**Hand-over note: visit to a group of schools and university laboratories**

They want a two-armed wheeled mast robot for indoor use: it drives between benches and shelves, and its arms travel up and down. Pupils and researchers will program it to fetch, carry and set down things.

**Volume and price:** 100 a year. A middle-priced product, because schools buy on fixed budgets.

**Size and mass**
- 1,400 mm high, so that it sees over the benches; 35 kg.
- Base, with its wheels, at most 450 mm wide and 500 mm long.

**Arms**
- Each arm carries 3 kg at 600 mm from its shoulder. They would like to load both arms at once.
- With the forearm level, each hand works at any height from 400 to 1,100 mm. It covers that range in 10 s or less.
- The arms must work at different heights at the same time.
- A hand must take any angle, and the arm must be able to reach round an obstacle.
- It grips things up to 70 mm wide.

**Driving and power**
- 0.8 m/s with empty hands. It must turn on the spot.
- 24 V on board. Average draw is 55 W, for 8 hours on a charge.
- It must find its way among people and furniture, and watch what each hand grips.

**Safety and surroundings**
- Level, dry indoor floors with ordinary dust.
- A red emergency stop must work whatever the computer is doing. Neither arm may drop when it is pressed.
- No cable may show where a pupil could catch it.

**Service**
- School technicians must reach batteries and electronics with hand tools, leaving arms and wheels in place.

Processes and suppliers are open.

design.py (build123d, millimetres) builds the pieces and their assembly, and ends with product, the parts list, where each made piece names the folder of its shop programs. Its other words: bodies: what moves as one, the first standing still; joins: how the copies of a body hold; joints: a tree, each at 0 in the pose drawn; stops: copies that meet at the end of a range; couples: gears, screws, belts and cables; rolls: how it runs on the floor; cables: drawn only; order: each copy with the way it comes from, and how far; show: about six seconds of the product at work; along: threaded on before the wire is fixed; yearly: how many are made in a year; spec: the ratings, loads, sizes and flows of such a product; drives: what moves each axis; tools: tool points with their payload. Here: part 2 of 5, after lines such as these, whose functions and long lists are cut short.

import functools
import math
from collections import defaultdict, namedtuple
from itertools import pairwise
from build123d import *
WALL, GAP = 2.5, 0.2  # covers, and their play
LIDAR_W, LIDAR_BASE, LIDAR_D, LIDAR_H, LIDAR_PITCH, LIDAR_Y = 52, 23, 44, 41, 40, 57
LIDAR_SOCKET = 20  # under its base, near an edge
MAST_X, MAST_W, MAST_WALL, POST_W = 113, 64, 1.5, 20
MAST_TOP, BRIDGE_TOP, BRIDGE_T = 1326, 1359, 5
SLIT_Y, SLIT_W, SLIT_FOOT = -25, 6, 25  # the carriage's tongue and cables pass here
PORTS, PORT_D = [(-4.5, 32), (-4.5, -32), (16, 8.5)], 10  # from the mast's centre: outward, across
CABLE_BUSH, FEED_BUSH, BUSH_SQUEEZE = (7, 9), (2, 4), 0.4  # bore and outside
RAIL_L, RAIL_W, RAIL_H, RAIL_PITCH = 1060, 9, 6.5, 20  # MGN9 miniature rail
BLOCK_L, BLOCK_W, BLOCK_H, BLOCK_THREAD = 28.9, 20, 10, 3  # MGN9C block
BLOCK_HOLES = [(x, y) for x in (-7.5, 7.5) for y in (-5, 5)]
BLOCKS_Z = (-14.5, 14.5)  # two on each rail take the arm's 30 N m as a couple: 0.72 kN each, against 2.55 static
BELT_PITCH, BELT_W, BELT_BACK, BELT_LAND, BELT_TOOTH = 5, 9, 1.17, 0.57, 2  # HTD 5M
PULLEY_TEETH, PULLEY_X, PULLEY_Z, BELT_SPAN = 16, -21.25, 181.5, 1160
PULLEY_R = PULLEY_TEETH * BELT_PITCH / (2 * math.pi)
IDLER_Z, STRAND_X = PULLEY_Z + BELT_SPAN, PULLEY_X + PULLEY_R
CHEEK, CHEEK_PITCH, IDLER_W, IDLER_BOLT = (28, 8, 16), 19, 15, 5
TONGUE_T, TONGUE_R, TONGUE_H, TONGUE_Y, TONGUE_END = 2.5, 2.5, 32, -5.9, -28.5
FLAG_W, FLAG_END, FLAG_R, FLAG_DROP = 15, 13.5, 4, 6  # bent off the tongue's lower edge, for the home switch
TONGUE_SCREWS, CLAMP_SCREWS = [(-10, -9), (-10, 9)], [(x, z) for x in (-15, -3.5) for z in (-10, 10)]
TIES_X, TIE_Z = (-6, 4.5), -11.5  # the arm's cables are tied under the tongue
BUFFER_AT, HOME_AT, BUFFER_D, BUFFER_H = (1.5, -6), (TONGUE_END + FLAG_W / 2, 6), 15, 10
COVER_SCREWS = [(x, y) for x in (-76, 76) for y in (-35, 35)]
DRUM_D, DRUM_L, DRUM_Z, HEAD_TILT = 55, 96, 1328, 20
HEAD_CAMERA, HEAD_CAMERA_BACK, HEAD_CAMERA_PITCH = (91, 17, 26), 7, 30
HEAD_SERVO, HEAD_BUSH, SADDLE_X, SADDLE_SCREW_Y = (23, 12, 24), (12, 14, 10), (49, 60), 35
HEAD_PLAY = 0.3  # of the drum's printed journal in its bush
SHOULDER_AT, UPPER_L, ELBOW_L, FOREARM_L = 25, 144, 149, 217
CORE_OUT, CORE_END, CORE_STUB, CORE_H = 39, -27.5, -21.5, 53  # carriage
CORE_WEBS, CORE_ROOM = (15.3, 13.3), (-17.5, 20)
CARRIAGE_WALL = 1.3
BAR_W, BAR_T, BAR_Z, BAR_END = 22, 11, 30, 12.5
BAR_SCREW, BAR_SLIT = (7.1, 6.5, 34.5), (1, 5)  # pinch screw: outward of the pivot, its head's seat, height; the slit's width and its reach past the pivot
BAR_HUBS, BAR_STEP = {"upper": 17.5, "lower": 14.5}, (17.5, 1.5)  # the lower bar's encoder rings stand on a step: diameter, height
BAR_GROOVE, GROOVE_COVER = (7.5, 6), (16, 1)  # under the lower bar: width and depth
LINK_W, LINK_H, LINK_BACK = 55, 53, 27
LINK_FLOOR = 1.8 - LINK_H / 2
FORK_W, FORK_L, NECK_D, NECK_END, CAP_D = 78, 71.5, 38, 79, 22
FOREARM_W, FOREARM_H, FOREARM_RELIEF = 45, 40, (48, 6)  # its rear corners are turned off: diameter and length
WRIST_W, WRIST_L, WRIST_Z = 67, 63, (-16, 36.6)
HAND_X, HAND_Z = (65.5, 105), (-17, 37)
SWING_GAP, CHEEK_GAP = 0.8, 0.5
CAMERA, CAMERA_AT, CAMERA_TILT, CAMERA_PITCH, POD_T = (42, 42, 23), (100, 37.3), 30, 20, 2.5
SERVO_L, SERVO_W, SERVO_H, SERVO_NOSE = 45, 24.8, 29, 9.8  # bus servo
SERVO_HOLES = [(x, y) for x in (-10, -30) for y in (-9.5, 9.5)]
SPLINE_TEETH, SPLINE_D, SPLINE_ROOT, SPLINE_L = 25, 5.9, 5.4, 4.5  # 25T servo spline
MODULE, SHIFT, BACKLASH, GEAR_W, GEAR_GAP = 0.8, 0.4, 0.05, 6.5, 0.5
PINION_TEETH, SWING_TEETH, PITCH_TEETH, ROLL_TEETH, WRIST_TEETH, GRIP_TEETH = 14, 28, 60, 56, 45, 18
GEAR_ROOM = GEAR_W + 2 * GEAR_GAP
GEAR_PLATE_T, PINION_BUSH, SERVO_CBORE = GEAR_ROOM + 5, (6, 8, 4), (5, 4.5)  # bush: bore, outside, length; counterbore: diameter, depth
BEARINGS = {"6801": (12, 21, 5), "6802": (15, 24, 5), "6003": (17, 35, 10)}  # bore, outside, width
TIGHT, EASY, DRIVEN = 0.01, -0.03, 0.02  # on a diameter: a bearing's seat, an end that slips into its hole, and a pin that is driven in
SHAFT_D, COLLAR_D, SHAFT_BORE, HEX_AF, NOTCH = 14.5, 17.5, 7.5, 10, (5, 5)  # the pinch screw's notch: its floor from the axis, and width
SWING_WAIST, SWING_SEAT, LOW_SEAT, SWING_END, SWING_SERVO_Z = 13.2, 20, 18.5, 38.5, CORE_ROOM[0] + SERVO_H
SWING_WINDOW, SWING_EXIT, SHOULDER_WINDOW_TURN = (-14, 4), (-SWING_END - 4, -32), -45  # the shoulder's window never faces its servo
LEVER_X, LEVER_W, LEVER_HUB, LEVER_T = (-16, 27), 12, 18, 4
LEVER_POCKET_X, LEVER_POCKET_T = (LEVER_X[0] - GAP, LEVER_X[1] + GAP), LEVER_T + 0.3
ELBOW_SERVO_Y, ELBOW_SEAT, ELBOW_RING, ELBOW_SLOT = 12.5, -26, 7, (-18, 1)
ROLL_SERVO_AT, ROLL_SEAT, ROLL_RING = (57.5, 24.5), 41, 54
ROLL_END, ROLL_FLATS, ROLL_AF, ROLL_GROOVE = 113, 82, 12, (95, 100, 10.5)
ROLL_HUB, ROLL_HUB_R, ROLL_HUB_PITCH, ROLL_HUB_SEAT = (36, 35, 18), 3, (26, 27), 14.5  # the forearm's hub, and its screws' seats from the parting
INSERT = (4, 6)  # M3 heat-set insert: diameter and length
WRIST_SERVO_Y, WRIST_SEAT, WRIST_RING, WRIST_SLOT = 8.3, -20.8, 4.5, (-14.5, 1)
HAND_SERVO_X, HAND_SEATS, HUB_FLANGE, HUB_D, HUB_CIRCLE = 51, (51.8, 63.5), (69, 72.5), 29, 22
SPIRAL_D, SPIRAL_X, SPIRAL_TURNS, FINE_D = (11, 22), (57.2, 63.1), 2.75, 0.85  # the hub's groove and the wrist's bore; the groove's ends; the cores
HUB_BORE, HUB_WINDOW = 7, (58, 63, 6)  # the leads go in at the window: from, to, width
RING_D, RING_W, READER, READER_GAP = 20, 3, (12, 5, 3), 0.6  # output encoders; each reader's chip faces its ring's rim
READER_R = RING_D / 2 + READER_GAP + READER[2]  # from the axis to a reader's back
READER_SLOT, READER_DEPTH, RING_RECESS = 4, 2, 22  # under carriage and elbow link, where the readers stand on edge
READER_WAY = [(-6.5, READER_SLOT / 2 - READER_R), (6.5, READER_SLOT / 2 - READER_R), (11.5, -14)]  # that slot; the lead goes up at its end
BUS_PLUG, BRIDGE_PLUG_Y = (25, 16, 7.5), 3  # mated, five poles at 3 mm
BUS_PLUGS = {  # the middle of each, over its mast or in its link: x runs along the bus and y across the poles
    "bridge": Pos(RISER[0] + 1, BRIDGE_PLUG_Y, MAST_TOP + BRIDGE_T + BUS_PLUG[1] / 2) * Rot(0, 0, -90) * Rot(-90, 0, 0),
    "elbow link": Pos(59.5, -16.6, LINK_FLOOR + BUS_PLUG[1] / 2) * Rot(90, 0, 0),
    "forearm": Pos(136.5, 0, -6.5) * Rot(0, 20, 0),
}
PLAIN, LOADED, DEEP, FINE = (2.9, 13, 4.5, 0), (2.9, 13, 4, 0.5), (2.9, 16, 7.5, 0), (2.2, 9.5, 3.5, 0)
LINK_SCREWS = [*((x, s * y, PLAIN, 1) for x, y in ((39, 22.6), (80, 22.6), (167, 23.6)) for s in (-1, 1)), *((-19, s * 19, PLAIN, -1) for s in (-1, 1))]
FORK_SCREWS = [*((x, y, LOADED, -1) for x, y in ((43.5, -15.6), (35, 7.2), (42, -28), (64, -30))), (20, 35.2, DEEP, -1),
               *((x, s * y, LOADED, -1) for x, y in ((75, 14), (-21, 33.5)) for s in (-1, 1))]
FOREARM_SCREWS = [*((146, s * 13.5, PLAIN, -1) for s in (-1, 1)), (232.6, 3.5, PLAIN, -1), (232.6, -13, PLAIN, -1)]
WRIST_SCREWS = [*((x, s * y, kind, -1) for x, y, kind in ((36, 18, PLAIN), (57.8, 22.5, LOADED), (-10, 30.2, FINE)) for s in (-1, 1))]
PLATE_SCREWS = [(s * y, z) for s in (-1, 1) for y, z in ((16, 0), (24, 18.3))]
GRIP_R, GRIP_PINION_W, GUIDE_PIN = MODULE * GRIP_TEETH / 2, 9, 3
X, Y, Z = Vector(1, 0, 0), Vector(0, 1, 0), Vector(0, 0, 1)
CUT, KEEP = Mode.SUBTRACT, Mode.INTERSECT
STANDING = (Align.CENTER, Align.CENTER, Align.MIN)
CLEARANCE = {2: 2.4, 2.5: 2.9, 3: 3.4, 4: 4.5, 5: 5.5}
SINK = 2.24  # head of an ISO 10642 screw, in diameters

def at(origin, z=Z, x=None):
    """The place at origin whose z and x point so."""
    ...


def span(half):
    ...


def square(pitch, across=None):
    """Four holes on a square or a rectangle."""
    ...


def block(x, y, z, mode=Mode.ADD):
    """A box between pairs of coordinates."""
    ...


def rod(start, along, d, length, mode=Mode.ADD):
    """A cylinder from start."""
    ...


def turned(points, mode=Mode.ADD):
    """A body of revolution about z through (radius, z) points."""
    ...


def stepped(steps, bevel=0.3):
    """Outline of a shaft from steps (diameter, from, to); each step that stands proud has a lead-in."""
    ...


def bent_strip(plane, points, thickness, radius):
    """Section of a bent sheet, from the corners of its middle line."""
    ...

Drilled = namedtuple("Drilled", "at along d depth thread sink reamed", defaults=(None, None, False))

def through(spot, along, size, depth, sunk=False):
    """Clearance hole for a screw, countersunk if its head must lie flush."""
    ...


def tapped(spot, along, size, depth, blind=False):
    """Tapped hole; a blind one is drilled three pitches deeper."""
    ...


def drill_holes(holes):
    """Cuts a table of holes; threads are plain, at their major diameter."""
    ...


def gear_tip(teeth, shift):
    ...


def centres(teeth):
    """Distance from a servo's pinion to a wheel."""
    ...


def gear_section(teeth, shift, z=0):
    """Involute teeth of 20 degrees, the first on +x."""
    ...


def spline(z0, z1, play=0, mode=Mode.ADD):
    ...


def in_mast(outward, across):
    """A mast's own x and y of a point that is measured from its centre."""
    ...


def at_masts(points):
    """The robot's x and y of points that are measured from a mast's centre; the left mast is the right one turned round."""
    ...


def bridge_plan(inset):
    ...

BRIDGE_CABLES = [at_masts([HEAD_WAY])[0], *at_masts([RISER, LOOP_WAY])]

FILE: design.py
def bridge_outline():
    with BuildSketch() as plan:
        add(bridge_plan(WALL + GAP))
        RectangleRounded(2 * SADDLE_X[1] + 2, DRUM_D + 3, 3, mode=CUT)
        SlotOverall(2 * SADDLE_X[1] + 22, 10, mode=CUT)  # the head's cables leave its pivot here
        with Locations(*at_masts([(PULLEY_X, 0)])):
            RectangleRounded(2 * PULLEY_R + 7, IDLER_W - 1, 2, mode=CUT)
        with Locations(*BRIDGE_CABLES):
            Circle((CABLE_BUSH[1] - BUSH_SQUEEZE) / 2, mode=CUT)
    return plan.sketch


CHEEK_Y = (IDLER_W + CHEEK[1]) / 2
CHEEK_SCREWS = [(PULLEY_X + x, y) for x in span(CHEEK_PITCH / 2) for y in span(CHEEK_Y)]
SADDLE_SCREWS = [(x, y) for x in span(sum(SADDLE_X) / 2) for y in span(SADDLE_SCREW_Y)]
BRIDGE_HOLES = [
    *(through((x, y, BRIDGE_T), -Z, 5, BRIDGE_T) for x, y in at_masts(PORTS)),
    *(through((x, y, BRIDGE_T), -Z, 3, BRIDGE_T) for x, y in COVER_SCREWS),
    *(tapped((x, y, BRIDGE_T), -Z, 3, BRIDGE_T) for x, y in at_masts(CHEEK_SCREWS) + SADDLE_SCREWS),
    *(tapped((x, y, BRIDGE_T), -Z, 4, BRIDGE_T) for x, y in at_masts([BUFFER_AT])),
]


def make_bridge_plate():
    with BuildPart() as plate:
        extrude(bridge_outline(), BRIDGE_T)
        drill_holes(BRIDGE_HOLES)
    return plate.part


def make_bridge_cover():
    height = BRIDGE_TOP - MAST_TOP
    with BuildPart() as cover:
        extrude(bridge_plan(0), height)
        fillet(cover.edges().group_by(Axis.Z)[-1], 2)
        extrude(bridge_plan(WALL), height - 2, mode=CUT)
        for x, y in COVER_SCREWS:
            rod((x, y, BRIDGE_T), Z, 8, height - BRIDGE_T - 1)
            rod((x, y, BRIDGE_T), Z, 2.3, 10, CUT)
        with BuildSketch(Plane.YZ.offset(-8)):  # a chute under the lidar's socket keeps its lead off the drum
            Polygon(*((y, height - z) for y, z in ((-10, 1), (-12.4, 1), (-28, 14.4), (-27, 15.6))), align=None)
        extrude(amount=16)
        with BuildSketch(Plane.XY.offset(height)):
            with Locations((0, -LIDAR_SOCKET)):
                SlotOverall(12, 6)
        extrude(amount=-2, mode=CUT)
        drill_holes([through((x, y, height), -Z, 2.5, 2) for x, y in square(LIDAR_PITCH)])
    return cover.part


CHEEK_AXIS = IDLER_Z - MAST_TOP - BRIDGE_T
CHEEK_HOLES = [
    *(through((x, 0, CHEEK[2]), -Z, 3, CHEEK[2]) for x in span(CHEEK_PITCH / 2)),
    Drilled((0, CHEEK[1] / 2, CHEEK_AXIS), -Y, IDLER_BOLT + 0.1, CHEEK[1], sink=IDLER_BOLT + 0.8),
]


def make_idler_cheek():
    with BuildPart() as cheek:
        Box(*CHEEK, align=STANDING)
        drill_holes(CHEEK_HOLES)
    return cheek.part


# The head: x is its axis and the camera looks along y.
def make_head_drum():
    r, half = DRUM_D / 2, DRUM_L / 2
    width, depth, height = HEAD_CAMERA
    length, thick, tall = HEAD_SERVO
    with BuildPart() as drum:
        rod((-half, 0, 0), X, DRUM_D, DRUM_L)
        fillet(drum.edges().filter_by(GeomType.CIRCLE), 2)
        block(span(half), (HEAD_CAMERA_BACK + depth, r), span(r), CUT)
        with BuildPart(mode=CUT):  # hollow behind a wall for the camera
            rod((2 - half, 0, 0), X, DRUM_D - 4, DRUM_L - tall - 4)
            block(span(half), (HEAD_CAMERA_BACK - 3, r), span(r), CUT)
        block(span(width / 2 + GAP), (HEAD_CAMERA_BACK, r), span(height / 2 + GAP), CUT)
        block((3 - half, -HEAD_CAMERA_PITCH / 2 - 5), (0, r), span(9), CUT)
        block(span(HEAD_CAMERA_PITCH / 2 - 5), (0, r), span(9), CUT)
        block((half - tall - 0.1, half), (thick / 2 - length - 0.1, thick / 2 + 0.1), span(thick / 2 + 0.1), CUT)
        block((half - tall - 3, half - tall), (-14, -6), span(3), CUT)  # the servo's lead
        rod((-half, 0, 0), -X, HEAD_BUSH[0] - HEAD_PLAY, SADDLE_X[1] - half)
        rod((3 - half, 0, 0), -X, 7, SADDLE_X[1], CUT)
        for x in span(HEAD_CAMERA_PITCH / 2):
            rod((x, HEAD_CAMERA_BACK, 0), -Y, CLEARANCE[3], 4, CUT)
            rod((x, 0, 0), -Y, 6.2, r, CUT)  # the driver's way
    return drum.part


def saddle():
    """Bridges the opening in the plate; its z = 0 is the head's axis."""
    seat = MAST_TOP + BRIDGE_T - DRUM_Z
    block(SADDLE_X, span(SADDLE_SCREW_Y + 5), (seat, seat + 6))
    rod((SADDLE_X[0], 0, 0), X, 20, SADDLE_X[1] - SADDLE_X[0])
    drill_holes([through((sum(SADDLE_X) / 2, y, seat), Z, 3, 6) for y in span(SADDLE_SCREW_Y)])


def make_pivot_saddle():
    with BuildPart() as part:
        saddle()
        rod((SADDLE_X[0], 0, 0), X, HEAD_BUSH[1] + 0.1, SADDLE_X[1] - SADDLE_X[0], CUT)
    return part.part


def make_drive_saddle():
    with BuildPart() as part:
        saddle()
        with BuildSketch(Plane.YZ.offset(SADDLE_X[0])):  # socket for the servo's two flats
            Circle(2.55)
            Rectangle(6, 4.1, mode=KEEP)
        extrude(amount=4, mode=CUT)
        rod((SADDLE_X[0], 0, 0), X, CLEARANCE[2], 8, CUT)
        rod((SADDLE_X[0] + 8, 0, 0), X, 4.4, 4, CUT)
    return part.part


# ---------------------------------------------------------------- carriage
SWING_SERVO_Y = CORE_WEBS[1] + SERVO_W / 2
SHOULDER_SERVO = Pos(SHOULDER_AT - math.sqrt(centres(SWING_TEETH) ** 2 - (SWING_SERVO_Y - SHOULDER_AT) ** 2), SWING_SERVO_Y, SWING_SERVO_Z)
SHOULDER_SERVO_SCREWS = [(SHOULDER_SERVO.position.X + x, SWING_SERVO_Y + y) for x, y in SERVO_HOLES]
CORE_CBORE, CORE_WAY = (5, 1.2), 7  # diameter and depth under the servo's screws; the way through the flanges for the blocks' screws
CORE_SCREWS = [(x - POST_W / 2, z + along) for z in BLOCKS_Z for x, along in BLOCK_HOLES]
CORE_READER = Pos(SHOULDER_AT, SHOULDER_AT, 0) * Rot(0, 0, -45)
CORE_LEAD = tuple((CORE_READER * Pos(*READER_WAY[-1])).position)[:2]
CORE_HOLES = {
    "+Y": [through((x, CORE_WEBS[1], z), -Y, 3, CORE_WEBS[1] - BLOCK_H, sunk=True) for x, z in CORE_SCREWS],
    "+X": [
        *(through((CORE_WEBS[0], y, z), -X, 3, CORE_WEBS[0] - BLOCK_H, sunk=True) for y, z in CORE_SCREWS),
        *(tapped((CORE_WEBS[0], y, z), -X, 4, CORE_WEBS[0] - BLOCK_H) for y, z in TONGUE_SCREWS),
    ],
    "-Z": [through((x, y, -CORE_H / 2), Z, 2.5, CORE_H / 2 + CORE_ROOM[0]) for x, y in [*SHOULDER_SERVO_SCREWS, CORE_LEAD]],
}
CORE_WAYS = [(across, z) for across, z in CORE_SCREWS if abs(z) > TONGUE_H / 2]
CORE_RELIEF = (*min(CORE_WAYS), 3.5, 6)  # one way runs on past the servo's rear screws, so that no thin wall stands between: where, how far, width
# The shoulder's bore: diameter, and down to where.
CORE_SEATS = [(BEARINGS["6802"][1] - TIGHT, CORE_ROOM[1]), (21.4, 0.5 - LOW_SEAT), (BEARINGS["6801"][1] - TIGHT, -LOW_SEAT - 5), (18.5, -CORE_H / 2)]


def core_outline():
    with BuildSketch() as plan:
        Polygon((BLOCK_H, BLOCK_H), (BLOCK_H, CORE_STUB), (CORE_OUT, CORE_STUB), (CORE_OUT, CORE_OUT), (CORE_END, CORE_OUT), (CORE_END, BLOCK_H), align=None)
        fillet(plan.vertices().filter_by(lambda v: min(v.X, v.Y) > SHOULDER_AT), CORE_OUT - SHOULDER_AT)
        fillet(plan.vertices().filter_by(lambda v: abs(v.X - BLOCK_H) + abs(v.Y - BLOCK_H) < 0.1), 8.5)
    return plan.sketch


def reader_room(place):
    """In the underside round a swing axis: a recess for the encoder's ring, and a slot for its reader."""
    with BuildSketch(Plane(place)) as room:
        Circle(RING_RECESS / 2)
        for start, end in pairwise(READER_WAY):
            SlotCenterPoint((Vector(start) + Vector(end)) / 2, end, READER_SLOT)
    extrude(room.sketch, READER_DEPTH, mode=CUT)


def make_carriage_core():
    """Two flanges with the shoulder's bearings, on an angle that is screwed to all four rail blocks.
    It leads no flux: the encoder's ring has its own steel back, and the reader wants a seat that isn't magnetic."""
    with BuildPart() as core:
        extrude(core_outline(), CORE_H / 2, both=True)
        block((CORE_END, CORE_OUT), (CORE_WEBS[1], CORE_OUT), CORE_ROOM, CUT)
        block((CORE_WEBS[0], CORE_OUT), (CORE_STUB, CORE_OUT), CORE_ROOM, CUT)
        for d, z in CORE_SEATS:
            rod((SHOULDER_AT, SHOULDER_AT, z), Z, d, CORE_H, CUT)
        drill_holes([Drilled((SHOULDER_AT, SHOULDER_AT, CORE_H / 2), -Z, CORE_SEATS[0][0], 1, sink=CORE_SEATS[0][0] + 1)])
        for across, z in CORE_WAYS:
            rod((across, CORE_WEBS[1], z), Y, CORE_WAY, CORE_OUT, CUT)
            rod((CORE_WEBS[0], across, z), X, CORE_WAY, CORE_OUT, CUT)
            if across - CORE_STUB < CORE_WAY:  # open to the stub's end
                block((CORE_WEBS[0], CORE_OUT), (CORE_STUB, across), (z - CORE_WAY / 2, z + CORE_WAY / 2), CUT)
        x, z, length, width = CORE_RELIEF
        with BuildSketch(Plane.XZ.offset(-CORE_OUT)):
            with Locations((x - length / 2, z)):
                SlotCenterToCenter(length, width)
        extrude(amount=CORE_OUT - CORE_WEBS[1], mode=CUT)
        for x, y in SHOULDER_SERVO_SCREWS:
            rod((x, y, -CORE_H / 2), Z, *CORE_CBORE, CUT)
        reader_room(CORE_READER * Pos(0, 0, -CORE_H / 2))
        drill_holes(sum(CORE_HOLES.values(), []))
    return core.part


def make_carriage_cover():
    inner, top, wall = CORE_OUT + GAP, CORE_H / 2, CARRIAGE_WALL
    with BuildPart() as cover:
        for grow, z0, z1, mode in ((wall, -top - wall, top + wall, Mode.ADD), (0, -top - wall, top, CUT)):
            with BuildSketch(Plane.XY.offset(z0)) as plan:
                with Locations((CORE_END - GAP - grow, CORE_END - GAP - grow)):
                    Rectangle(*[inner - CORE_END + GAP + 2 * grow] * 2, align=Align.MIN)
                fillet(plan.vertices().sort_by(Axis((0, 0, 0), (1, 1, 0)))[-1], inner + grow - SHOULDER_AT)
                if grow:
                    fillet(plan.vertices().filter_by(lambda v: v.X * v.Y < 0), 2)
            extrude(amount=z1 - z0, mode=mode)
        block((-MAST_W, 3), (-MAST_W, 3), span(CORE_H), CUT)
        block((CORE_END - GAP, RAIL_H + 0.7), (CORE_END - GAP, RAIL_H + 0.7), span(CORE_H), CUT)
        for x, y in ((BLOCK_H + GAP, 3), (3, BLOCK_H + GAP)):  # the upper blocks' wipers stand in its top
            block((-POST_W - GAP, x), (-POST_W - GAP, y), (0, CORE_H), CUT)
        for x, y in ((CORE_OUT - 5, CORE_STUB - GAP), (RAIL_H + 0.7, CORE_END + 0.6)):  # they back the free end
            block((x, inner), (CORE_END - GAP, y), (-top - wall, top))
        rod((SHOULDER_AT, SHOULDER_AT, SWING_SEAT + 5.1), Z, BEARINGS["6802"][1] - 0.4, 2)  # keeps the upper bearing down
        rod((SHOULDER_AT, SHOULDER_AT, 0), Z, BAR_HUBS["upper"] + 2.5, CORE_H, CUT)
        for plane in (Plane.YZ.offset(-8), Plane.XZ.offset(8)):  # barbs under the core, ramped both ways
            with BuildSketch(plane):
                Polygon(*((inner + x, -top - z) for x, z in ((0.5, 0.1), (0, 0.1), (-0.8, 0.55), (-0.8, 0.7), (0, wall), (0.5, wall))), align=None)
            extrude(amount=6, both=True)
    return cover.part


TONGUE_FOOT_X = CORE_WEBS[0] + TONGUE_T / 2
TONGUE_LINE = [(TONGUE_FOOT_X, -3), (TONGUE_FOOT_X, SLIT_Y), (SLIT_Y - TONGUE_Y * math.sqrt(2), SLIT_Y), in_mast(TONGUE_END, TONGUE_Y)]


def make_belt_tongue():
    """Reaches from the carriage through the mast's slit to the belt."""
    with BuildPart() as tongue:
        extrude(bent_strip(Plane.XY, TONGUE_LINE, TONGUE_T, TONGUE_R), TONGUE_H / 2, both=True)
        end, level = Pos(*in_mast(TONGUE_END, 0)) * Rot(0, 0, 45), (TONGUE_T - TONGUE_H) / 2 - FLAG_DROP
        with BuildPart(mode=Mode.PRIVATE) as flag:
            extrude(bent_strip(Plane.YZ, [(TONGUE_Y, 0), (TONGUE_Y, level), (FLAG_END, level)], TONGUE_T, TONGUE_R), FLAG_W, dir=X)
            fillet(flag.edges().filter_by(Axis.Z).group_by(Axis.Y)[-1], FLAG_R)
        add(end * flag.part)
        drill_holes([through((CORE_WEBS[0], y, z), X, 4, TONGUE_T) for y, z in TONGUE_SCREWS])
        drill_holes([through((*in_mast(x, TONGUE_Y - TONGUE_T), z), (-1, 1, 0), 3, 2 * TONGUE_T) for x, z in CLAMP_SCREWS])
        drill_holes([through((x, SLIT_Y - TONGUE_T, TIE_Z), Y, 3, 2 * TONGUE_T) for x in TIES_X])
    return tongue.part


def make_belt_clamp():
    """Its toothed slot takes the belt from the side, and the tongue shuts it. x is measured from the mast's centre."""
    face = TONGUE_Y + TONGUE_T / 2
    land, teeth = STRAND_X - BELT_LAND, int(TONGUE_H / BELT_PITCH) + 1
    with BuildPart() as clamp:
        block((-19, 0.5), (face, face + 12), span(TONGUE_H / 2))
        with BuildSketch(Plane.XZ.offset(-face)):
            with Locations((land - 0.05, 0)):
                Rectangle(BELT_LAND + BELT_BACK + 0.1, TONGUE_H, align=(Align.MIN, Align.CENTER))
                with GridLocations(0, BELT_PITCH, 1, teeth):
                    Polygon((0, 1.8), (-BELT_TOOTH - 0.1, 1), (-BELT_TOOTH - 0.1, -1), (0, -1.8), align=None)
        extrude(amount=BELT_W + 0.4, dir=Y, mode=CUT)
        drill_holes([Drilled((x, face, z), Y, 2.3, 12) for x, z in CLAMP_SCREWS])
    return clamp.part


# ---------------------------------------------------------------- arm: gears and shafts
SPLINE_PLAY = 0.04
SOCKET_L = SPLINE_L - GEAR_GAP


def servo_pinion(teeth, shift, width):
    """A pinion that sits on a servo's spline under a countersunk screw."""
    extrude(gear_section(teeth, shift), width, dir=Z)
    spline(0, SOCKET_L, SPLINE_PLAY, CUT)
    drill_holes([through((0, 0, width), -Z, 3, width, sunk=True)])


JOURNAL = (PINION_BUSH[0] + EASY, GEAR_W, GEAR_W + GEAR_GAP + PINION_BUSH[2])
SOCKET_DEPTH = SOCKET_L + 0.7  # room for the broach's chips


def make_pinion():
    """Bonded on a servo's spline. Its closed end stiffens the rim, and its journal runs in the gear plate."""
    with BuildPart() as pinion:
        turned(stepped([(JOURNAL[0], GEAR_W - 1, JOURNAL[2])]))
        extrude(gear_section(PINION_TEETH, SHIFT), GEAR_W, dir=Z)
        spline(0, SOCKET_L, SPLINE_PLAY, CUT)
        rod((0, 0, 0), Z, SPLINE_ROOT, SOCKET_DEPTH, CUT)
    return pinion.part


def make_swing_pinion():
    with BuildPart() as pinion:
        servo_pinion(PINION_TEETH, SHIFT, GEAR_W)
    return pinion.part


def make_gripper_pinion():
    with BuildPart() as pinion:
        servo_pinion(GRIP_TEETH, 0, GRIP_PINION_W)
    return pinion.part


# Each joint's wheel is cut on its shaft. steps: (diameter, from, to); bore: (from, to).
Shaft = namedtuple("Shaft", "teeth gear_at steps bore")
SMALL, LARGE = BEARINGS["6801"][0], BEARINGS["6802"][0]


def shaft(teeth, servo_face, below, above, bore):
    """below and above: (diameter, far end) of the steps on each side of the wheel, outward from it."""
    z0 = servo_face + GEAR_GAP
    steps = [(gear_tip(teeth, -SHIFT), z0, z0 + GEAR_W)]
    for d, end in below:
        steps.insert(0, (d, end, steps[0][1]))
    for d, end in above:
        steps.append((d, steps[-1][2], end))
    return Shaft(teeth, z0, steps, bore)


ELBOW_CHEEK, WRIST_CHEEK = LINK_W / 2 + CHEEK_GAP, FOREARM_W / 2 + CHEEK_GAP
SWING_FOOT = [(SWING_WAIST, -LOW_SEAT), (SMALL + TIGHT, -LOW_SEAT - 5), (SMALL + EASY, -SWING_END)]
SHOULDER_SHAFT, SWING_SHAFT = (shaft(SWING_TEETH, SWING_SERVO_Z, SWING_FOOT, [(COLLAR_D, seat), (LARGE + TIGHT, SWING_SEAT + 4.8), (SMALL + EASY, SWING_END)], (-SWING_END, 5))
                               for seat in (SWING_SEAT, SWING_SERVO_Z + GEAR_ROOM))

ELBOW_SHAFT, WRIST_SHAFT = (shaft(teeth, face, [(SHAFT_D, seat + 5), (SMALL + TIGHT, -end)], [(SHAFT_D, face + GEAR_ROOM), (SMALL + TIGHT, end)], (-end, 2))
                            for teeth, face, seat, end in ((PITCH_TEETH, ELBOW_SERVO_Y, ELBOW_SEAT, ELBOW_CHEEK + LEVER_T), (WRIST_TEETH, WRIST_SERVO_Y, WRIST_SEAT, WRIST_CHEEK + LEVER_T)))
ROLL_SHAFT = shaft(ROLL_TEETH, ROLL_SERVO_AT[0], [(SHAFT_D, ROLL_SEAT + 5), (SMALL + TIGHT, ROLL_SEAT - 0.5)],
                   [(COLLAR_D, ROLL_SERVO_AT[0] + GEAR_ROOM), (LARGE + TIGHT, ROLL_SERVO_AT[0] + GEAR_PLATE_T), (LARGE + EASY, ROLL_END)], (ROLL_SEAT - 0.5, ROLL_END))
SLOT_W, ROOT_R = 7, 0.5  # the cables' way into a shaft; where a wheel meets the long side of its shaft
MOUTH_D = 8.7  # a pitch shaft's bore is countersunk where the cables bend out of it


def geared_shaft(data):
    with BuildPart() as blank:
        turned(stepped(data.steps))
        fillet(blank.edges().filter_by(GeomType.CIRCLE).filter_by(lambda e: e.radius < 10 and abs(e.center().Z - data.gear_at) < 0.01), ROOT_R)
    add(blank.part)
    with BuildPart(mode=Mode.PRIVATE) as gaps:
        rod((0, 0, data.gear_at), Z, gear_tip(data.teeth, 1), GEAR_W)
        extrude(gear_section(data.teeth, -SHIFT, data.gear_at), GEAR_W, dir=Z, mode=CUT)
    add(gaps.part, mode=CUT)
    rod((0, 0, data.bore[0]), Z, SHAFT_BORE, data.bore[1] - data.bore[0], CUT)


def slot_outlines(slots):
    with BuildSketch(Plane.YZ) as windows:
        for z0, z1 in slots:
            with Locations((0, (z0 + z1) / 2)):
                SlotOverall(z1 - z0, SLOT_W, rotation=90)
    return windows.sketch


def cable_slots(slots, turn=0):
    """Slots into the bore, from -x or from a side that is turned from it."""
    extrude(Rot(0, 0, turn) * slot_outlines(slots), SHAFT_D, dir=(-X).rotate(Axis.Z, turn), mode=CUT)


def hex_outline(play=0):
    with BuildSketch() as outline:
        RegularPolygon((HEX_AF + play) / 2, 6, major_radius=False)
    return outline.sketch


def hex_ends(cheek):
    """A hexagon at each end drives the fork's levers."""
    drill_holes([Drilled((0, 0, -cheek - LEVER_T), Z, SHAFT_BORE, 1, sink=MOUTH_D)])
    for z in (cheek, -cheek - LEVER_T):
        with BuildSketch(Plane.XY.offset(z)) as waste:
            Circle(SMALL)
            add(hex_outline(EASY), mode=CUT)
        extrude(waste.sketch, LEVER_T, mode=CUT)


def swing_shaft(data, turn):
    """Each bar's pinch screw lies in a notch, so that the bar can neither turn nor slide off."""
    with BuildPart() as part:
        geared_shaft(data)
        cable_slots([SWING_WINDOW], turn)
        cable_slots([SWING_EXIT])
        for z in span(BAR_SCREW[2]):
            block((NOTCH[0], SMALL), span(SMALL), (z - NOTCH[1] / 2, z + NOTCH[1] / 2), CUT)
    return part.part


def make_shoulder_shaft():
    return swing_shaft(SHOULDER_SHAFT, SHOULDER_WINDOW_TURN)


def make_swing_shaft():
    return swing_shaft(SWING_SHAFT, 0)


def make_elbow_shaft():
    with BuildPart() as part:
        geared_shaft(ELBOW_SHAFT)
        cable_slots([ELBOW_SLOT])
        hex_ends(ELBOW_CHEEK)
    return part.part


def make_wrist_shaft():
    with BuildPart() as part:
        geared_shaft(WRIST_SHAFT)
        cable_slots([WRIST_SLOT])
        hex_ends(WRIST_CHEEK)
    return part.part


def make_roll_shaft():
    with BuildPart() as part:
        geared_shaft(ROLL_SHAFT)
        start, end, d = ROLL_GROOVE  # for the hub's set screw
        turned([(d / 2, start), (LARGE, start), (LARGE, end), (d / 2, end)], CUT)
        with Locations((0, 0, ROLL_FLATS)), PolarLocations(ROLL_AF, 4):  # a square drives the forearm's hub
            Box(ROLL_AF, LARGE, ROLL_END - ROLL_FLATS, align=STANDING, mode=CUT)
    return part.part


# The forearm's hub lies as in the forearm, with its origin in its middle.
ROLL_HUB_X, ROLL_SQUARE = ROLL_FLATS + ROLL_HUB[0] / 2, ROLL_AF + 0.04
ROLL_SET_X = sum(ROLL_GROOVE[:2]) / 2 - ROLL_HUB_X
ROLL_HUB_HOLES = {
    "face": [through((x, y, ROLL_HUB[2] / 2), -Z, 3, ROLL_HUB[2]) for x, y in square(*ROLL_HUB_PITCH)],
    "edge": [
        Drilled((-ROLL_HUB[0] / 2, 0, 0), X, ROLL_AF, ROLL_HUB[0], sink=ROLL_AF + 1),
        tapped((ROLL_SET_X, ROLL_HUB[1] / 2, 0), -Y, 4, (ROLL_HUB[1] - ROLL_AF) / 2 + 1),
    ],
}


def roll_hub_outline(longer=0, wider=0):
    with BuildSketch() as plan:
        RectangleRounded(ROLL_HUB[0] + longer, ROLL_HUB[1] + wider, ROLL_HUB_R)
    return plan.sketch


def make_forearm_hub():
    """Takes the roll shaft's square in metal, and spreads its torque and bending over the forearm's nylon."""
    with BuildPart() as hub:
        extrude(roll_hub_outline(), ROLL_HUB[2] / 2, both=True)
        chamfer(hub.edges().filter_by(lambda e: abs(e.center().Z) > 1), 0.5)
        Box(ROLL_HUB[0], ROLL_SQUARE, ROLL_SQUARE, mode=CUT)
        drill_holes(sum(ROLL_HUB_HOLES.values(), []))
    return hub.part


def lever_outline(width=LEVER_W, corner=2):
    """The forks' halves close on its flat sides, which are milled to size."""
    with BuildSketch() as outline:
        with Locations((sum(LEVER_X) / 2, 0)):
            RectangleRounded(LEVER_X[1] - LEVER_X[0], width, corner)
        Circle(LEVER_HUB / 2)
    return outline.sketch


LEVER_HOLES = [Drilled((0, 0, 0), Z, HEX_AF - 0.2, LEVER_T, sink=HEX_AF + 2)]


def make_pitch_lever():
    with BuildPart() as lever:
        extrude(lever_outline(), LEVER_T)
        drill_holes(LEVER_HOLES)
        extrude(hex_outline(), LEVER_T, mode=CUT)
    return lever.part


HUB_START = HAND_SERVO_X + GEAR_GAP
HUB_STEPS = [
    (LARGE + TIGHT, HUB_START, SPIRAL_X[0]), (SPIRAL_D[0], *SPIRAL_X), (LARGE + TIGHT, SPIRAL_X[1], HAND_SEATS[1] + 5),
    (COLLAR_D, HAND_SEATS[1] + 5, HUB_FLANGE[0]), (HUB_D, *HUB_FLANGE),
]
HUB_SCREW_SEAT = HUB_START + SOCKET_L + 1.5
HUB_SCREWS = [(HUB_CIRCLE / 2 * math.cos(math.radians(a)), HUB_CIRCLE / 2 * math.sin(math.radians(a))) for a in (90, 225, 315)]  # clear of the leads
HUB_HOLES = [tapped((x, y, HUB_FLANGE[1]), -Z, 3, HUB_FLANGE[1] - HUB_FLANGE[0]) for x, y in HUB_SCREWS]


def hub_window():
    start, end, width = HUB_WINDOW
    with BuildSketch(Plane.YZ) as window:
        with Locations((0, (start + end) / 2)):
            RectangleRounded(width, end - start, 2)
    return window.sketch


def make_hand_hub():
    with BuildPart() as hub:
        turned(stepped(HUB_STEPS))
        spline(HUB_START, HUB_START + SOCKET_L, SPLINE_PLAY, CUT)
        rod((0, 0, HUB_START), Z, CLEARANCE[3], HUB_D, CUT)
        extrude(hub_window(), LARGE, dir=-X, mode=CUT)
        drill_holes([Drilled((0, 0, HUB_FLANGE[1]), -Z, HUB_BORE, HUB_FLANGE[1] - HUB_SCREW_SEAT, sink=HUB_BORE + 2), *HUB_HOLES])
    return hub.part


# ---------------------------------------------------------------- arm: links
BAR_HUB_Z = {"upper": SWING_SEAT + 5, "lower": LOW_SEAT + 5}
SWING_RING_Z = BAR_Z - BAR_STEP[1] - RING_W / 2
BAR_BORE_END = {"upper": SWING_END + 1, "lower": BAR_Z + BAR_T}
BAR_ENDS = [(0, -1), (UPPER_L, 1)]  # each pivot, and the way to its end of the bar
BAR_SCREWS = [(x + s * BAR_SCREW[0], *BAR_SCREW[1:]) for x, s in BAR_ENDS]
BAR_CBORE = 7.5


def bar_outline():
    with BuildSketch() as plan:
        with Locations((UPPER_L / 2, 0)):
            RectangleRounded(UPPER_L + 2 * BAR_END, BAR_W, 6)
    return plan.sketch


def groove_cover_outline(play):
    with BuildSketch() as plan:
        with Locations((UPPER_L / 2, 0)):
            SlotCenterToCenter(UPPER_L, GROOVE_COVER[0] - 2 * play)
    return plan.sketch


def make_groove_cover():
    with BuildPart() as strip:
        extrude(groove_cover_outline(GAP), GROOVE_COVER[1])
    return strip.part


def link_bar(which):
    """z runs from the arm's middle plane outward."""
    hub = BAR_HUB_Z[which]
    with BuildPart() as bar:
        with BuildSketch(Plane.XY.offset(BAR_Z)):
            add(bar_outline())
        extrude(amount=BAR_T)
        chamfer(bar.edges().group_by(Axis.Z)[-1], 1)
        for x in (0, UPPER_L):
            rod((x, 0, hub), Z, BAR_HUBS[which], BAR_Z - hub)
            if which == "lower":
                rod((x, 0, BAR_Z), -Z, *BAR_STEP)
            drill_holes([Drilled((x, 0, hub), Z, SMALL, BAR_BORE_END[which] - hub, sink=SMALL + 0.6)])
        if which == "lower":
            block((0, UPPER_L), span(BAR_GROOVE[0] / 2), (BAR_Z + BAR_T - BAR_GROOVE[1], BAR_Z + BAR_T), CUT)
            with BuildSketch(Plane.XY.offset(BAR_Z + BAR_T)):
                add(groove_cover_outline(0))
            extrude(amount=-GROOVE_COVER[1], mode=CUT)
        for x, seat, z in BAR_SCREWS:
            rod((x, seat, z), Y, BAR_CBORE, BAR_W, CUT)
            drill_holes([through((x, 0, z), Y, 4, seat), tapped((x, 0, z), -Y, 4, BAR_W / 2)])
        for x, s in BAR_ENDS:
            block((x - s * BAR_SLIT[1], x + s * BAR_END), span(BAR_SLIT[0] / 2), (hub, BAR_Z + BAR_T), CUT)
    return bar.part


def make_upper_bar():
    return link_bar("upper")


def make_lower_bar():
    return link_bar("lower")


# Each geared joint of the links is built and tried on the bench, on a milled plate that sets its centres: the servos are screwed to it,
# and it carries the wheel's nearer bearing and a bush for each pinion. Its origin lies on the wheel's axis, level with the servos' faces;
# their outputs point along z and their cases toward -x. body: the outline behind the round nose; rooms: what is milled away under
# its floor; screws: of the servos; anchors: entry, direction, the shell's thickness there, and the screw's length
Stage = namedtuple("Stage", "teeth bearing place pinions body rooms screws anchors")
FAR, PAIR_Y, ANCHOR_PAD, ANCHOR_THROUGH = 70, SERVO_W / 2 + 0.05, 6, 10
PLATE_HALF = SERVO_W / 2 + 0.4


def gear_stage(teeth, size, place, pinions, body, anchors, rooms=(), spared=lambda x, y: False):
    x = pinions[0][0]
    gears, sockets = ((x - 7.3, FAR), span(FAR)), ((x - 25, x - 15), span(FAR))
    holes = [(x + dx, y + dy) for _, y in pinions for dx, dy in SERVO_HOLES]
    return Stage(teeth, size, place, pinions, body, [gears, sockets, *rooms], [hole for hole in holes if not spared(*hole)], anchors)


def mirrored(points):
    """An outline that is symmetric about y = 0, from its upper half."""
    return [*points, *((x, -y) for x, y in reversed(points))]


def edge_anchors(x, half):
    return [((x, s * half, GEAR_PLATE_T / 2), -Y * s, ANCHOR_PAD, 12) for s in (-1, 1)]


def swing_stage():
    x = -centres(SWING_TEETH)
    anchors = [((x - 20, y, GEAR_PLATE_T), -Z, LINK_H / 2 - SWING_SERVO_Z - GEAR_PLATE_T, 8) for y in span(7)]
    return gear_stage(SWING_TEETH, "6802", at((0, 0, SWING_SERVO_Z), Z, -X), [(x, 0)], mirrored([(0, 9), (x - 5, PLATE_HALF), (x - 34, PLATE_HALF)]), anchors)


def pitch_stage():
    x, wide, tail = -math.sqrt(centres(PITCH_TEETH) ** 2 - PAIR_Y**2), PAIR_Y + PLATE_HALF, LINK_H / 2 - ANCHOR_PAD
    body = mirrored([(0, 8), (x - 7, wide), (x - 14, wide), (x - 22, tail), (x - 35, tail)])
    leads = [((-FAR, x - 20), (s * 6, s * 11)) for s in (-1, 1)]
    return gear_stage(PITCH_TEETH, "6801", at((ELBOW_L, ELBOW_SERVO_Y, 0), Y, X), [(x, y) for y in span(PAIR_Y)], body, edge_anchors(x - 30, tail), leads,
                      lambda along, across: along < x - 20 and abs(across) > tail)


def roll_stage():
    face, y = ROLL_SERVO_AT
    x, end, wheel = math.sqrt(centres(ROLL_TEETH) ** 2 - y**2), LINK_H / 2 - ANCHOR_PAD, gear_tip(ROLL_TEETH, 0) / 2 + 0.4
    body = [(-7, 0), (-end, -22), (-end, -y - PLATE_HALF), (8, -y - PLATE_HALF), (end, -28), (end, -21), (7, 0)]
    anchors = [((-end, -27.5, GEAR_PLATE_T / 2), X, ANCHOR_PAD, 12)]
    return gear_stage(ROLL_TEETH, "6802", at((face, 0, 0), X, Z), [(x, -y)], body, anchors, [(span(FAR), (-wheel, FAR))], lambda along, across: across > -y)


def wrist_stage():
    x, half = -centres(WRIST_TEETH), FOREARM_H / 2 - ANCHOR_PAD
    body = mirrored([(0, 9), (x - 5, half), (x - 41, half)])
    return gear_stage(WRIST_TEETH, "6801", at((FOREARM_L, WRIST_SERVO_Y, 0), Y, X), [(x, 0)], body, edge_anchors(x - 36.5, half))


SWING_STAGE, PITCH_STAGE, ROLL_STAGE, WRIST_STAGE = swing_stage(), pitch_stage(), roll_stage(), wrist_stage()


def nose_d(stage):
    return {"6801": 27, "6802": 29}[stage.bearing]


def gear_plate_outline(stage):
    with BuildSketch() as plan:
        Circle(nose_d(stage) / 2)
        Polygon(*stage.body, align=None)
        tail = plan.vertices().group_by(Axis.X)[0][0].X
        fillet(plan.vertices().filter_by(lambda v: v.X > tail + 1 and abs(v.Y) > 1), 5.5)
        fillet(plan.vertices().group_by(Axis.X)[0], 2)
    return plan.sketch


def anchor_holes(stage):
    """Tapped through the floor, or into an edge; where a channel for leads lies close behind, the drill goes through to it."""
    holes = [tapped(spot, along, 3, GEAR_PLATE_T - GEAR_ROOM) if along == -Z else tapped(spot, along, 3, 7, blind=True) for spot, along, *_ in stage.anchors]
    return [hole._replace(depth=ANCHOR_THROUGH) for hole in holes] if stage is PITCH_STAGE or stage is ROLL_STAGE else holes


def gear_plate(stage):
    seat = BEARINGS[stage.bearing][1] - TIGHT
    with BuildPart() as plate:
        extrude(gear_plate_outline(stage), GEAR_PLATE_T, dir=Z)
        for x, y in stage.rooms:
            block(x, y, (0, GEAR_ROOM), CUT)
        drill_holes([Drilled((x, y, GEAR_PLATE_T), -Z, d, GEAR_PLATE_T, sink=d + 0.6) for d, spots in ((seat, [(0, 0)]), (PINION_BUSH[1], stage.pinions)) for x, y in spots])
        with Locations(*((x, y, GEAR_PLATE_T) for x, y in stage.screws)):
            CounterBoreHole(CLEARANCE[2.5] / 2, SERVO_CBORE[0] / 2, SERVO_CBORE[1])
        drill_holes(anchor_holes(stage))
    return plate.part


def make_swing_gear_plate():
    return gear_plate(SWING_STAGE)


def make_pitch_gear_plate():
    return gear_plate(PITCH_STAGE)


def make_roll_gear_plate():
    return gear_plate(ROLL_STAGE)


def make_wrist_gear_plate():
    return gear_plate(WRIST_STAGE)


# Servos in their links' coordinates: z is the output, and the case lies toward -x.
HAND_SERVO = at((HAND_SERVO_X, 0, 0), X, -Z)
HAND_SERVO_SCREWS = [HAND_SERVO * Pos(x, y, 2) for x, y in SERVO_HOLES[2:]]
GRIP_SERVO = at((HAND_X[1], 0, 0), X, -Z)
READER_Z, SWING_READER = -READER_R, at((0, -READER_R, -SWING_RING_Z), Y, X)
SLIP, PINCH, END_ROOM = 0.04, -0.04, 0.15  # on the diameter of a bored seat, and of a milled one that the halves clamp; beside a clamped bearing
SLOTTED, SLOTTED_FROM = 1.2, 70  # holes that lie far from a shell's first, as the halves' lengths differ


def servo_pocket(place, play=GAP):
    with Locations(place * Pos(SERVO_NOSE - SERVO_L / 2, 0, -SERVO_H - play)):
        Box(SERVO_L + 2 * play, SERVO_W + 2 * play, SERVO_H + play, align=STANDING, mode=CUT)


def bearing_seat(start, along, size, lips=(2, 2), fit=PINCH):
    """A seat from start along an axis, with shoulders that clear the inner ring."""
    _, outside, width = BEARINGS[size]
    room = END_ROOM * (fit < 0)
    rod(Vector(start) - along * room, along, outside + fit, width + 2 * room, CUT)
    rod(Vector(start) - along * lips[0], along, outside - 2.5, width + sum(lips), CUT)


def stage_room(stage, fit=PINCH):
    """Room for a stage in its link. The shell grips the plate's nose, and takes the joint's torque on pads at its tail."""
    bore, outside, _ = BEARINGS[stage.bearing]
    with BuildSketch() as plan:
        add(gear_plate_outline(stage))
        offset(amount=GAP)
        with Locations(Rot(0, 0, 90 * (stage is ROLL_STAGE)) * Pos(FAR / 2 - 3, 0)):
            Rectangle(FAR, nose_d(stage) + 1, mode=CUT)
        Circle((nose_d(stage) + fit) / 2)
    with BuildPart(mode=Mode.PRIVATE) as room:
        extrude(plan.sketch, GEAR_PLATE_T, dir=Z)
        rod((0, 0, 0), Z, gear_tip(stage.teeth, -SHIFT) + 0.8, GEAR_ROOM)
        rod((0, 0, GEAR_PLATE_T), Z, outside - 2.5, 0.5)
        rod((0, 0, GEAR_PLATE_T), Z, bore + 3, 10)
    add(stage.place * room.part, mode=CUT)
    for x, y in stage.pinions:
        servo_pocket(stage.place * Pos(x, y))
    for spot, along, pad, _ in stage.anchors:
        if along != -Z:
            with Locations(stage.place * at(spot, -along, Z) * Pos(0.5, 0)):
                Box(GEAR_PLATE_T, 9, pad - 1.6, align=STANDING)
    for skin, (*_, pad, _) in zip(anchor_screws(stage), stage.anchors):
        drill_holes([through(skin.position, -Plane(skin).z_dir, 3, pad, sunk=True)])


def anchor_screws(stage):
    return [stage.place * at(Vector(spot) - along * pad, -along) for spot, along, pad, _ in stage.anchors]


def head_pocket(kind):
    d, *_, washer = kind
    return 7.4 if washer else 2 * d + 0.2


def screw_posts(screws, z):
    for x, y, kind, _ in screws:
        rod((x, y, z[0]), Z, head_pocket(kind) + 2.2, z[1] - z[0])


def shell_half(whole, screws, side):
    """The part of a link above (1) or below (-1) its parting; spigots round the screws locate it."""
    with BuildPart() as half:
        add(whole)
        split(bisect_by=Plane.XY, keep=Keep.TOP if side > 0 else Keep.BOTTOM)
        for x, y, kind, head in screws:
            d, length, seat, washer = kind
            way, spigot, pilot, reach = Z * head, d + 1.4, round(0.8 * d, 1), length - seat - washer - 1
            if head == side:
                for across, depth in ((d + 0.4, seat), (spigot + 2 * GAP, 1.7)):
                    with BuildSketch(Plane((x, y, 0), x_dir=X, z_dir=way)):
                        SlotCenterToCenter(SLOTTED, across) if abs(x - screws[0][0]) > SLOTTED_FROM else Circle(across / 2)
                    extrude(amount=depth, mode=CUT)
                rod((x, y, head * seat), way, head_pocket(kind), LINK_H, CUT)
            else:
                rod((x, y, -head / 2), way, spigot, 2)
                with Locations(at((x, y, 0), -way)):
                    Cylinder(pilot / 2, 2 * reach, mode=CUT)
                    with Locations((0, 0, reach)):
                        Cone(pilot / 2, 0.2, 2.2, align=STANDING, mode=CUT)
    return half.part


def nosed_body(start, axis, width, height, radius):
    """A bar from start with a round nose about a pitch axis."""
    with BuildPart() as body:
        with BuildSketch(Plane.XZ):
            with Locations(((start + axis) / 2, 0)):
                Rectangle(abs(axis - start), height)
            with Locations((axis, 0)):
                Circle(height / 2)
        extrude(amount=width / 2, both=True)
        if radius:
            fillet(body.edges().filter_by(lambda e: abs(e.center().Y) > 1 or abs(e.center().X - start) < 0.1), radius)
    return body.part


def lever_pockets(cheek, outer):
    """A pocket in each cheek, milled to pinch the lever's flats; on -y the cables leave the shaft and run forward."""
    for s in (-1, 1):
        block(LEVER_POCKET_X, (s * cheek, s * (cheek + LEVER_POCKET_T)), span((LEVER_W + PINCH) / 2), CUT)
        rod((0, s * cheek, 0), Y * s, LEVER_HUB + 2 * GAP, LEVER_POCKET_T, CUT)
    block((-SHAFT_BORE / 2, 12), (-outer + 1.4, -cheek - LEVER_T), span(SHAFT_BORE / 2), CUT)
    block((0, 34), (-outer + 1.4, -outer + 5.4), span(SHAFT_BORE / 2), CUT)


@functools.cache
def elbow_link():
    w, h, floor = LINK_W / 2, LINK_H / 2, SWING_SERVO_Z + GEAR_ROOM
    outer = nosed_body(-LINK_BACK, ELBOW_L, LINK_W, LINK_H, 2.5)
    with BuildPart() as link:
        add(outer)
        add(nosed_body(2.2 - LINK_BACK, ELBOW_L, LINK_W - 4.4, -2 * LINK_FLOOR, 0), mode=CUT)
        screw_posts(LINK_SCREWS, span(h))
        for z, d in (((floor, h), nose_d(SWING_STAGE) + 6), ((-h, -LOW_SEAT), 29)):  # bosses of the swing axis, ribbed to the walls
            rod((0, 0, z[0]), Z, d, z[1] - z[0])
            block(span(1.5), span(w), z)
        block((0, 54), span(PLATE_HALF + 2), (h - 4, h))  # the swing plate's bed
        block((-10, 15), (-17.5, 0), (-h, READER_DEPTH + 1.5 - h))  # over the reader's slot
        rod((ELBOW_L, ELBOW_SEAT + 6, 0), -Y, 28, 6)
        block((ELBOW_L - 8, ELBOW_L + h), (ELBOW_SERVO_Y + GEAR_ROOM, w), span(h))
        block((ELBOW_L - 6, ELBOW_L + 6), (ELBOW_RING - 3, ELBOW_RING + 3), (-h, READER_Z))
        add(outer, mode=KEEP)
        stage_room(SWING_STAGE, SLIP)
        rod((0, 0, floor), Z, BAR_HUBS["upper"] + 2.5, LINK_H, CUT)
        bearing_seat((0, 0, -LOW_SEAT), -Z, "6801", fit=SLIP)
        reader_room(Pos(0, 0, -h))
        drill_holes([Drilled((0, 0, -LOW_SEAT), -Z, BEARINGS["6801"][1], 1, sink=BEARINGS["6801"][1] + 1), Drilled((*READER_WAY[-1], -h), Z, 3, h / 2)])
        stage_room(PITCH_STAGE)
        bearing_seat((ELBOW_L, ELBOW_SEAT, 0), Y, "6801")
    return link.part


def make_elbow_top():
    return shell_half(elbow_link(), LINK_SCREWS, 1)


def make_elbow_bottom():
    return shell_half(elbow_link(), LINK_SCREWS, -1)


@functools.cache
def pitch_fork():
    w, h, back = FORK_W / 2, LINK_H / 2, LINK_H / 2 + SWING_GAP
    floor, front = (ROLL_SERVO_AT[0] + z for z in (GEAR_ROOM, GEAR_PLATE_T))
    with BuildPart() as fork:
        add(nosed_body(FORK_L, 0, FORK_W, LINK_H, 3))
        block((-h, back), span(ELBOW_CHEEK), span(h), CUT)
        with BuildSketch(*(Plane.XZ.offset(y) for y in span(w))):  # the seam of a round cap on each cheek
            Circle(CAP_D / 2)
            Circle(CAP_D / 2 - 0.8, mode=CUT)
        extrude(amount=0.4, both=True, mode=CUT)
        rod((FORK_L - 1, 0, 0), X, NECK_D, NECK_END - FORK_L + 1)
        block((back + 1.6, front), span(w - 2), span(h - 2), CUT)
        block((ROLL_SEAT - 1.5, ROLL_SEAT + 6.5), (-18, ROLL_SERVO_AT[1] - SERVO_W / 2), span(h - 1))
        block((floor, front), (-20, 6), span(h - 1))
        block((floor, front), (19, 31), (19, h - 1))  # backs the plate's upper edge
        block((ROLL_RING - 4, ROLL_RING + 2.5), span(6), (1 - h, READER_Z))
        screw_posts([screw for screw in FORK_SCREWS if back < screw[0] < FORK_L], span(h - 1))
        for x, y, kind, _ in FORK_SCREWS:
            if x > FORK_L:  # the washers' pockets open to the neck's end
                block((x, NECK_END), (y - 3, y + 3), (-h, -kind[2]), CUT)
        stage_room(ROLL_STAGE)
        bearing_seat((ROLL_SEAT, 0, 0), X, "6801", (1.5, 1.5))
        lever_pockets(ELBOW_CHEEK, w)
        block((LEVER_X[1] - 3, back + 2), (3 - w, -ELBOW_CHEEK - LEVER_T), span(SHAFT_BORE / 2), CUT)  # room for the cables' bend
    return fork.part


def make_fork_top():
    return shell_half(pitch_fork(), FORK_SCREWS, 1)


def make_fork_bottom():
    return shell_half(pitch_fork(), FORK_SCREWS, -1)


FOREARM_START, CLAMP_GAP = NECK_END + SWING_GAP, 0.6
ROLL_HUB_SCREWS = [(ROLL_HUB_X + x, y) for x, y in square(*ROLL_HUB_PITCH)]


def roll_hub_pocket():
    """Milled to pinch the hub's sides; the halves stand apart there, so that their screws clamp its faces."""
    return Pos(ROLL_HUB_X, 0) * roll_hub_outline(2 * GAP, PINCH)


@functools.cache
def forearm():
    w, h, start = FOREARM_W / 2, FOREARM_H / 2, FOREARM_START
    end, floor = ROLL_FLATS + ROLL_HUB[0] + 2, ROLL_HUB[2] / 2
    with BuildPart() as outer:
        add(nosed_body(start, FOREARM_L, FOREARM_W, FOREARM_H, 3.5))
        with BuildPart(mode=CUT):
            block((start, start + FOREARM_RELIEF[1]), span(w), span(h))
            rod((start, 0, 0), X, *FOREARM_RELIEF, CUT)
    with BuildPart() as arm:
        add(outer.part)
        add(nosed_body(start + FOREARM_RELIEF[1] + 2, FOREARM_L, FOREARM_W - 4, FOREARM_H - 3.8, 1.5), mode=CUT)
        screw_posts(FOREARM_SCREWS, span(h))
        block((start, end), span(w), span(floor + 2))
        block((start, end), span(1), span(h))
        for x, y in ROLL_HUB_SCREWS:
            block((x - 5, x + 5), (y - math.copysign(5, y), math.copysign(w, y)), span(h))
        with Locations(BUS_PLUGS["forearm"] * Pos(0, 0, -BUS_PLUG[2] / 2)):  # a ledge for the bus's plug
            Box(12, 6, h, align=(Align.CENTER, Align.CENTER, Align.MAX))
        block((FOREARM_L - 13, FOREARM_L + h), (-w, WRIST_SEAT + 6), span(h))
        block((FOREARM_L - 8, FOREARM_L + h), (WRIST_SERVO_Y + GEAR_ROOM, w), span(h))
        block((FOREARM_L - 6, FOREARM_L + 6), (WRIST_RING - 3, WRIST_RING + 3), (-h, READER_Z))
        add(outer.part, mode=KEEP)
        stage_room(WRIST_STAGE)
        bearing_seat((FOREARM_L, WRIST_SEAT, 0), Y, "6801", (2, 1))
        extrude(roll_hub_pocket(), floor, both=True, mode=CUT)
        rod((start, 0, 0), X, LARGE + 1, end - start, CUT)
        for x, y in ROLL_HUB_SCREWS:
            rod((x, y, floor), Z, INSERT[0], INSERT[1] + 1.5, CUT)
            rod((x, y, 0), -Z, CLEARANCE[3] + GAP, h, CUT)
            rod((x, y, -ROLL_HUB_SEAT), -Z, head_pocket(LOADED), h, CUT)
        block((start, end + 10), span(w), span(CLAMP_GAP / 2), CUT)
    return arm.part


def make_forearm_top():
    return shell_half(forearm(), FOREARM_SCREWS, 1)


def make_forearm_bottom():
    return shell_half(forearm(), FOREARM_SCREWS, -1)


@functools.cache
def wrist_fork():
    w, (low, high), back, r = WRIST_W / 2, WRIST_Z, FOREARM_H / 2 + SWING_GAP, 22
    rear = HAND_SEATS[0] - END_ROOM
    with BuildPart() as wrist:
        with BuildSketch(Plane.XZ) as side:
            Polygon((-r, low), (WRIST_L, low), (WRIST_L, high), (back, high), (-r, high - 14), align=None)
            fillet(side.vertices().group_by(Axis.X)[0], r)
        extrude(amount=w, both=True)
        fillet(wrist.edges().filter_by(lambda e: abs(e.center().Y) > 1 or e.center().X > WRIST_L - 0.1), 2)
        block((-r - 1, back), span(WRIST_CHEEK), (low, high), CUT)
        block((back + 1.6, WRIST_L - 2), span(w - 2), (low + 2, high - 2), CUT)
        for x0, x1 in ((back + 1, back + 5), (HAND_SERVO_X - 9, HAND_SERVO_X - 6)):
            block((x0, x1), span(SERVO_W / 2 + 2.5), (low + 1, high - 1))
        for s in (-1, 1):
            block((back + 1, LEVER_X[1] + 2), (s * (WRIST_CHEEK - 1), s * (w - 1)), (low + 1, high - 1))  # round the levers' tips
        block((HAND_SERVO_X - 1, HAND_SERVO_X + 2), span(SERVO_W / 2 + 2.5), (26, high - 1))
        for spot in HAND_SERVO_SCREWS:
            rod(spot.position, -X, CLEARANCE[2.5], 3, CUT)
            rod(spot.position, X, 5, WRIST_L, CUT)  # the screw's way in, which the hand hides
        rod((rear, 0, 0), X, HUB_D, HAND_SEATS[1] + 5 - rear)
        for y, top in ((WRIST_SCREWS[3][1], HUB_D / 2), (1, high - 1)):  # a web to the screws beside the seats, and a rib to the roof
            block((rear, WRIST_L - 1), span(y), (low + 1, top))
        screw_posts([screw for screw in WRIST_SCREWS if screw[0] > back], (low + 1, high - 1))
        servo_pocket(HAND_SERVO)
        for x in HAND_SEATS:
            bearing_seat((x, 0, 0), X, "6802")
        rod((rear, 0, 0), X, SPIRAL_D[1], HAND_SEATS[1] - rear, CUT)
        with BuildSketch(Plane.YZ.offset(SPIRAL_X[0] + 0.8)):  # the spiral's way out, in the parting, where silicone holds its end
            Polygon((-7, -8.4), (-7, 2.5), (-17, 2.5), (-17, -2.5), align=None)
        extrude(amount=WRIST_L - SPIRAL_X[0] - 2.3, mode=CUT)
        block((rear, SPIRAL_X[0] + 1), (-17, -13.5), span(2.5), CUT)
        lever_pockets(WRIST_CHEEK, w)
    return wrist.part


def make_wrist_top():
    return shell_half(wrist_fork(), WRIST_SCREWS, 1)


def make_wrist_bottom():
    return shell_half(wrist_fork(), WRIST_SCREWS, -1)


# ---------------------------------------------------------------- hand and gripper
# The wrist camera's place: z is its line of sight from the middle of its back, y is up.
WRIST_CAMERA = Pos(CAMERA_AT[0], 0, CAMERA_AT[1]) * Rot(0, CAMERA_TILT, 0) * at((-CAMERA[2], 0, CAMERA[1] / 2), X, Y)
HAND_FLOOR = HAND_X[1] - SERVO_H - 0.3  # behind the gripper's servo
HUB_SCREW_X = HAND_FLOOR - 0.5
HUB = at((0, 0, 0), X, Y)  # the hub's z along the hand's x, and its window toward -y


def make_hand_housing():
    w, (back, front), (low, high) = WRIST_W / 2, HAND_X, HAND_Z
    wall = front - SERVO_H
    with BuildPart() as hand:
        block(HAND_X, span(w), HAND_Z)
        fillet(hand.edges().filter_by(lambda e: e.center().X < front - 0.1), 3)
        with BuildPart() as pod:  # a wedge under the camera and a plate behind it
            with Locations(WRIST_CAMERA * Pos(0, -8, (CAMERA[2] - POD_T) / 2)):
                Box(CAMERA[0], CAMERA[1] + 16, CAMERA[2] + POD_T)
            fillet(pod.edges().filter_by(lambda e: e.center().Z > high + 15 and abs(e.length - CAMERA[2] - POD_T) < 0.1), 4)
            with Locations(WRIST_CAMERA):
                Box(CAMERA[0] + 1, CAMERA[1], CAMERA[2] + 1, align=STANDING, mode=CUT)
            split(bisect_by=Plane.XY.offset(high - 1))
        for s in (-1, 1):
            block((wall, front - 2), (s * (SERVO_W / 2 + 2), s * (w - 2)), (low + 2, high - 2), CUT)
        for y, z in PLATE_SCREWS:
            rod((front - 12, y, z), X, 7, 12)
            rod((front - 11, y, z), X, 2.3, 11, CUT)
        servo_pocket(GRIP_SERVO, wall - HAND_FLOOR)
        block((wall + 3, front - 2), span(w - 4), (9, 13), CUT)  # powder and the servo's lead pass here
        block((front - 9, front), span(18), (13, 25), CUT)  # the servo goes in with its lead plugged; the plate shuts the notch
        rod((back, 0, 0), X, HUB_D + 1.2, HUB_FLANGE[0] - back, CUT)
        rod((back, 0, 0), X, HUB_D + GAP, HUB_FLANGE[1] - back, CUT)
        block((HUB_FLANGE[1], wall + 4), (-20, HUB_BORE / 2), span(HUB_BORE / 2), CUT)  # the leads' way from the hub's bore
        for y, z in HUB_SCREWS:
            rod((HUB_SCREW_X, y, z), X, 7, SERVO_H + 1, CUT)  # the screws' way in
        drill_holes([through((HUB_SCREW_X, y, z), -X, 3, 4, sunk=True) for y, z in HUB_SCREWS])
        with Locations(*(WRIST_CAMERA * Pos(x, 0, -POD_T) * Rot(180, 0, 0) for x in span(CAMERA_PITCH / 2))):
            CounterSinkHole(CLEARANCE[3] / 2, SINK * 1.5, POD_T + 1, counter_sink_angle=90)
        with Locations(WRIST_CAMERA * Pos(-16, -CAMERA[1] / 2 - 9, 12)):
            Box(7, 20, 13, mode=CUT)  # for the camera's coaxial plug
    return hand.part
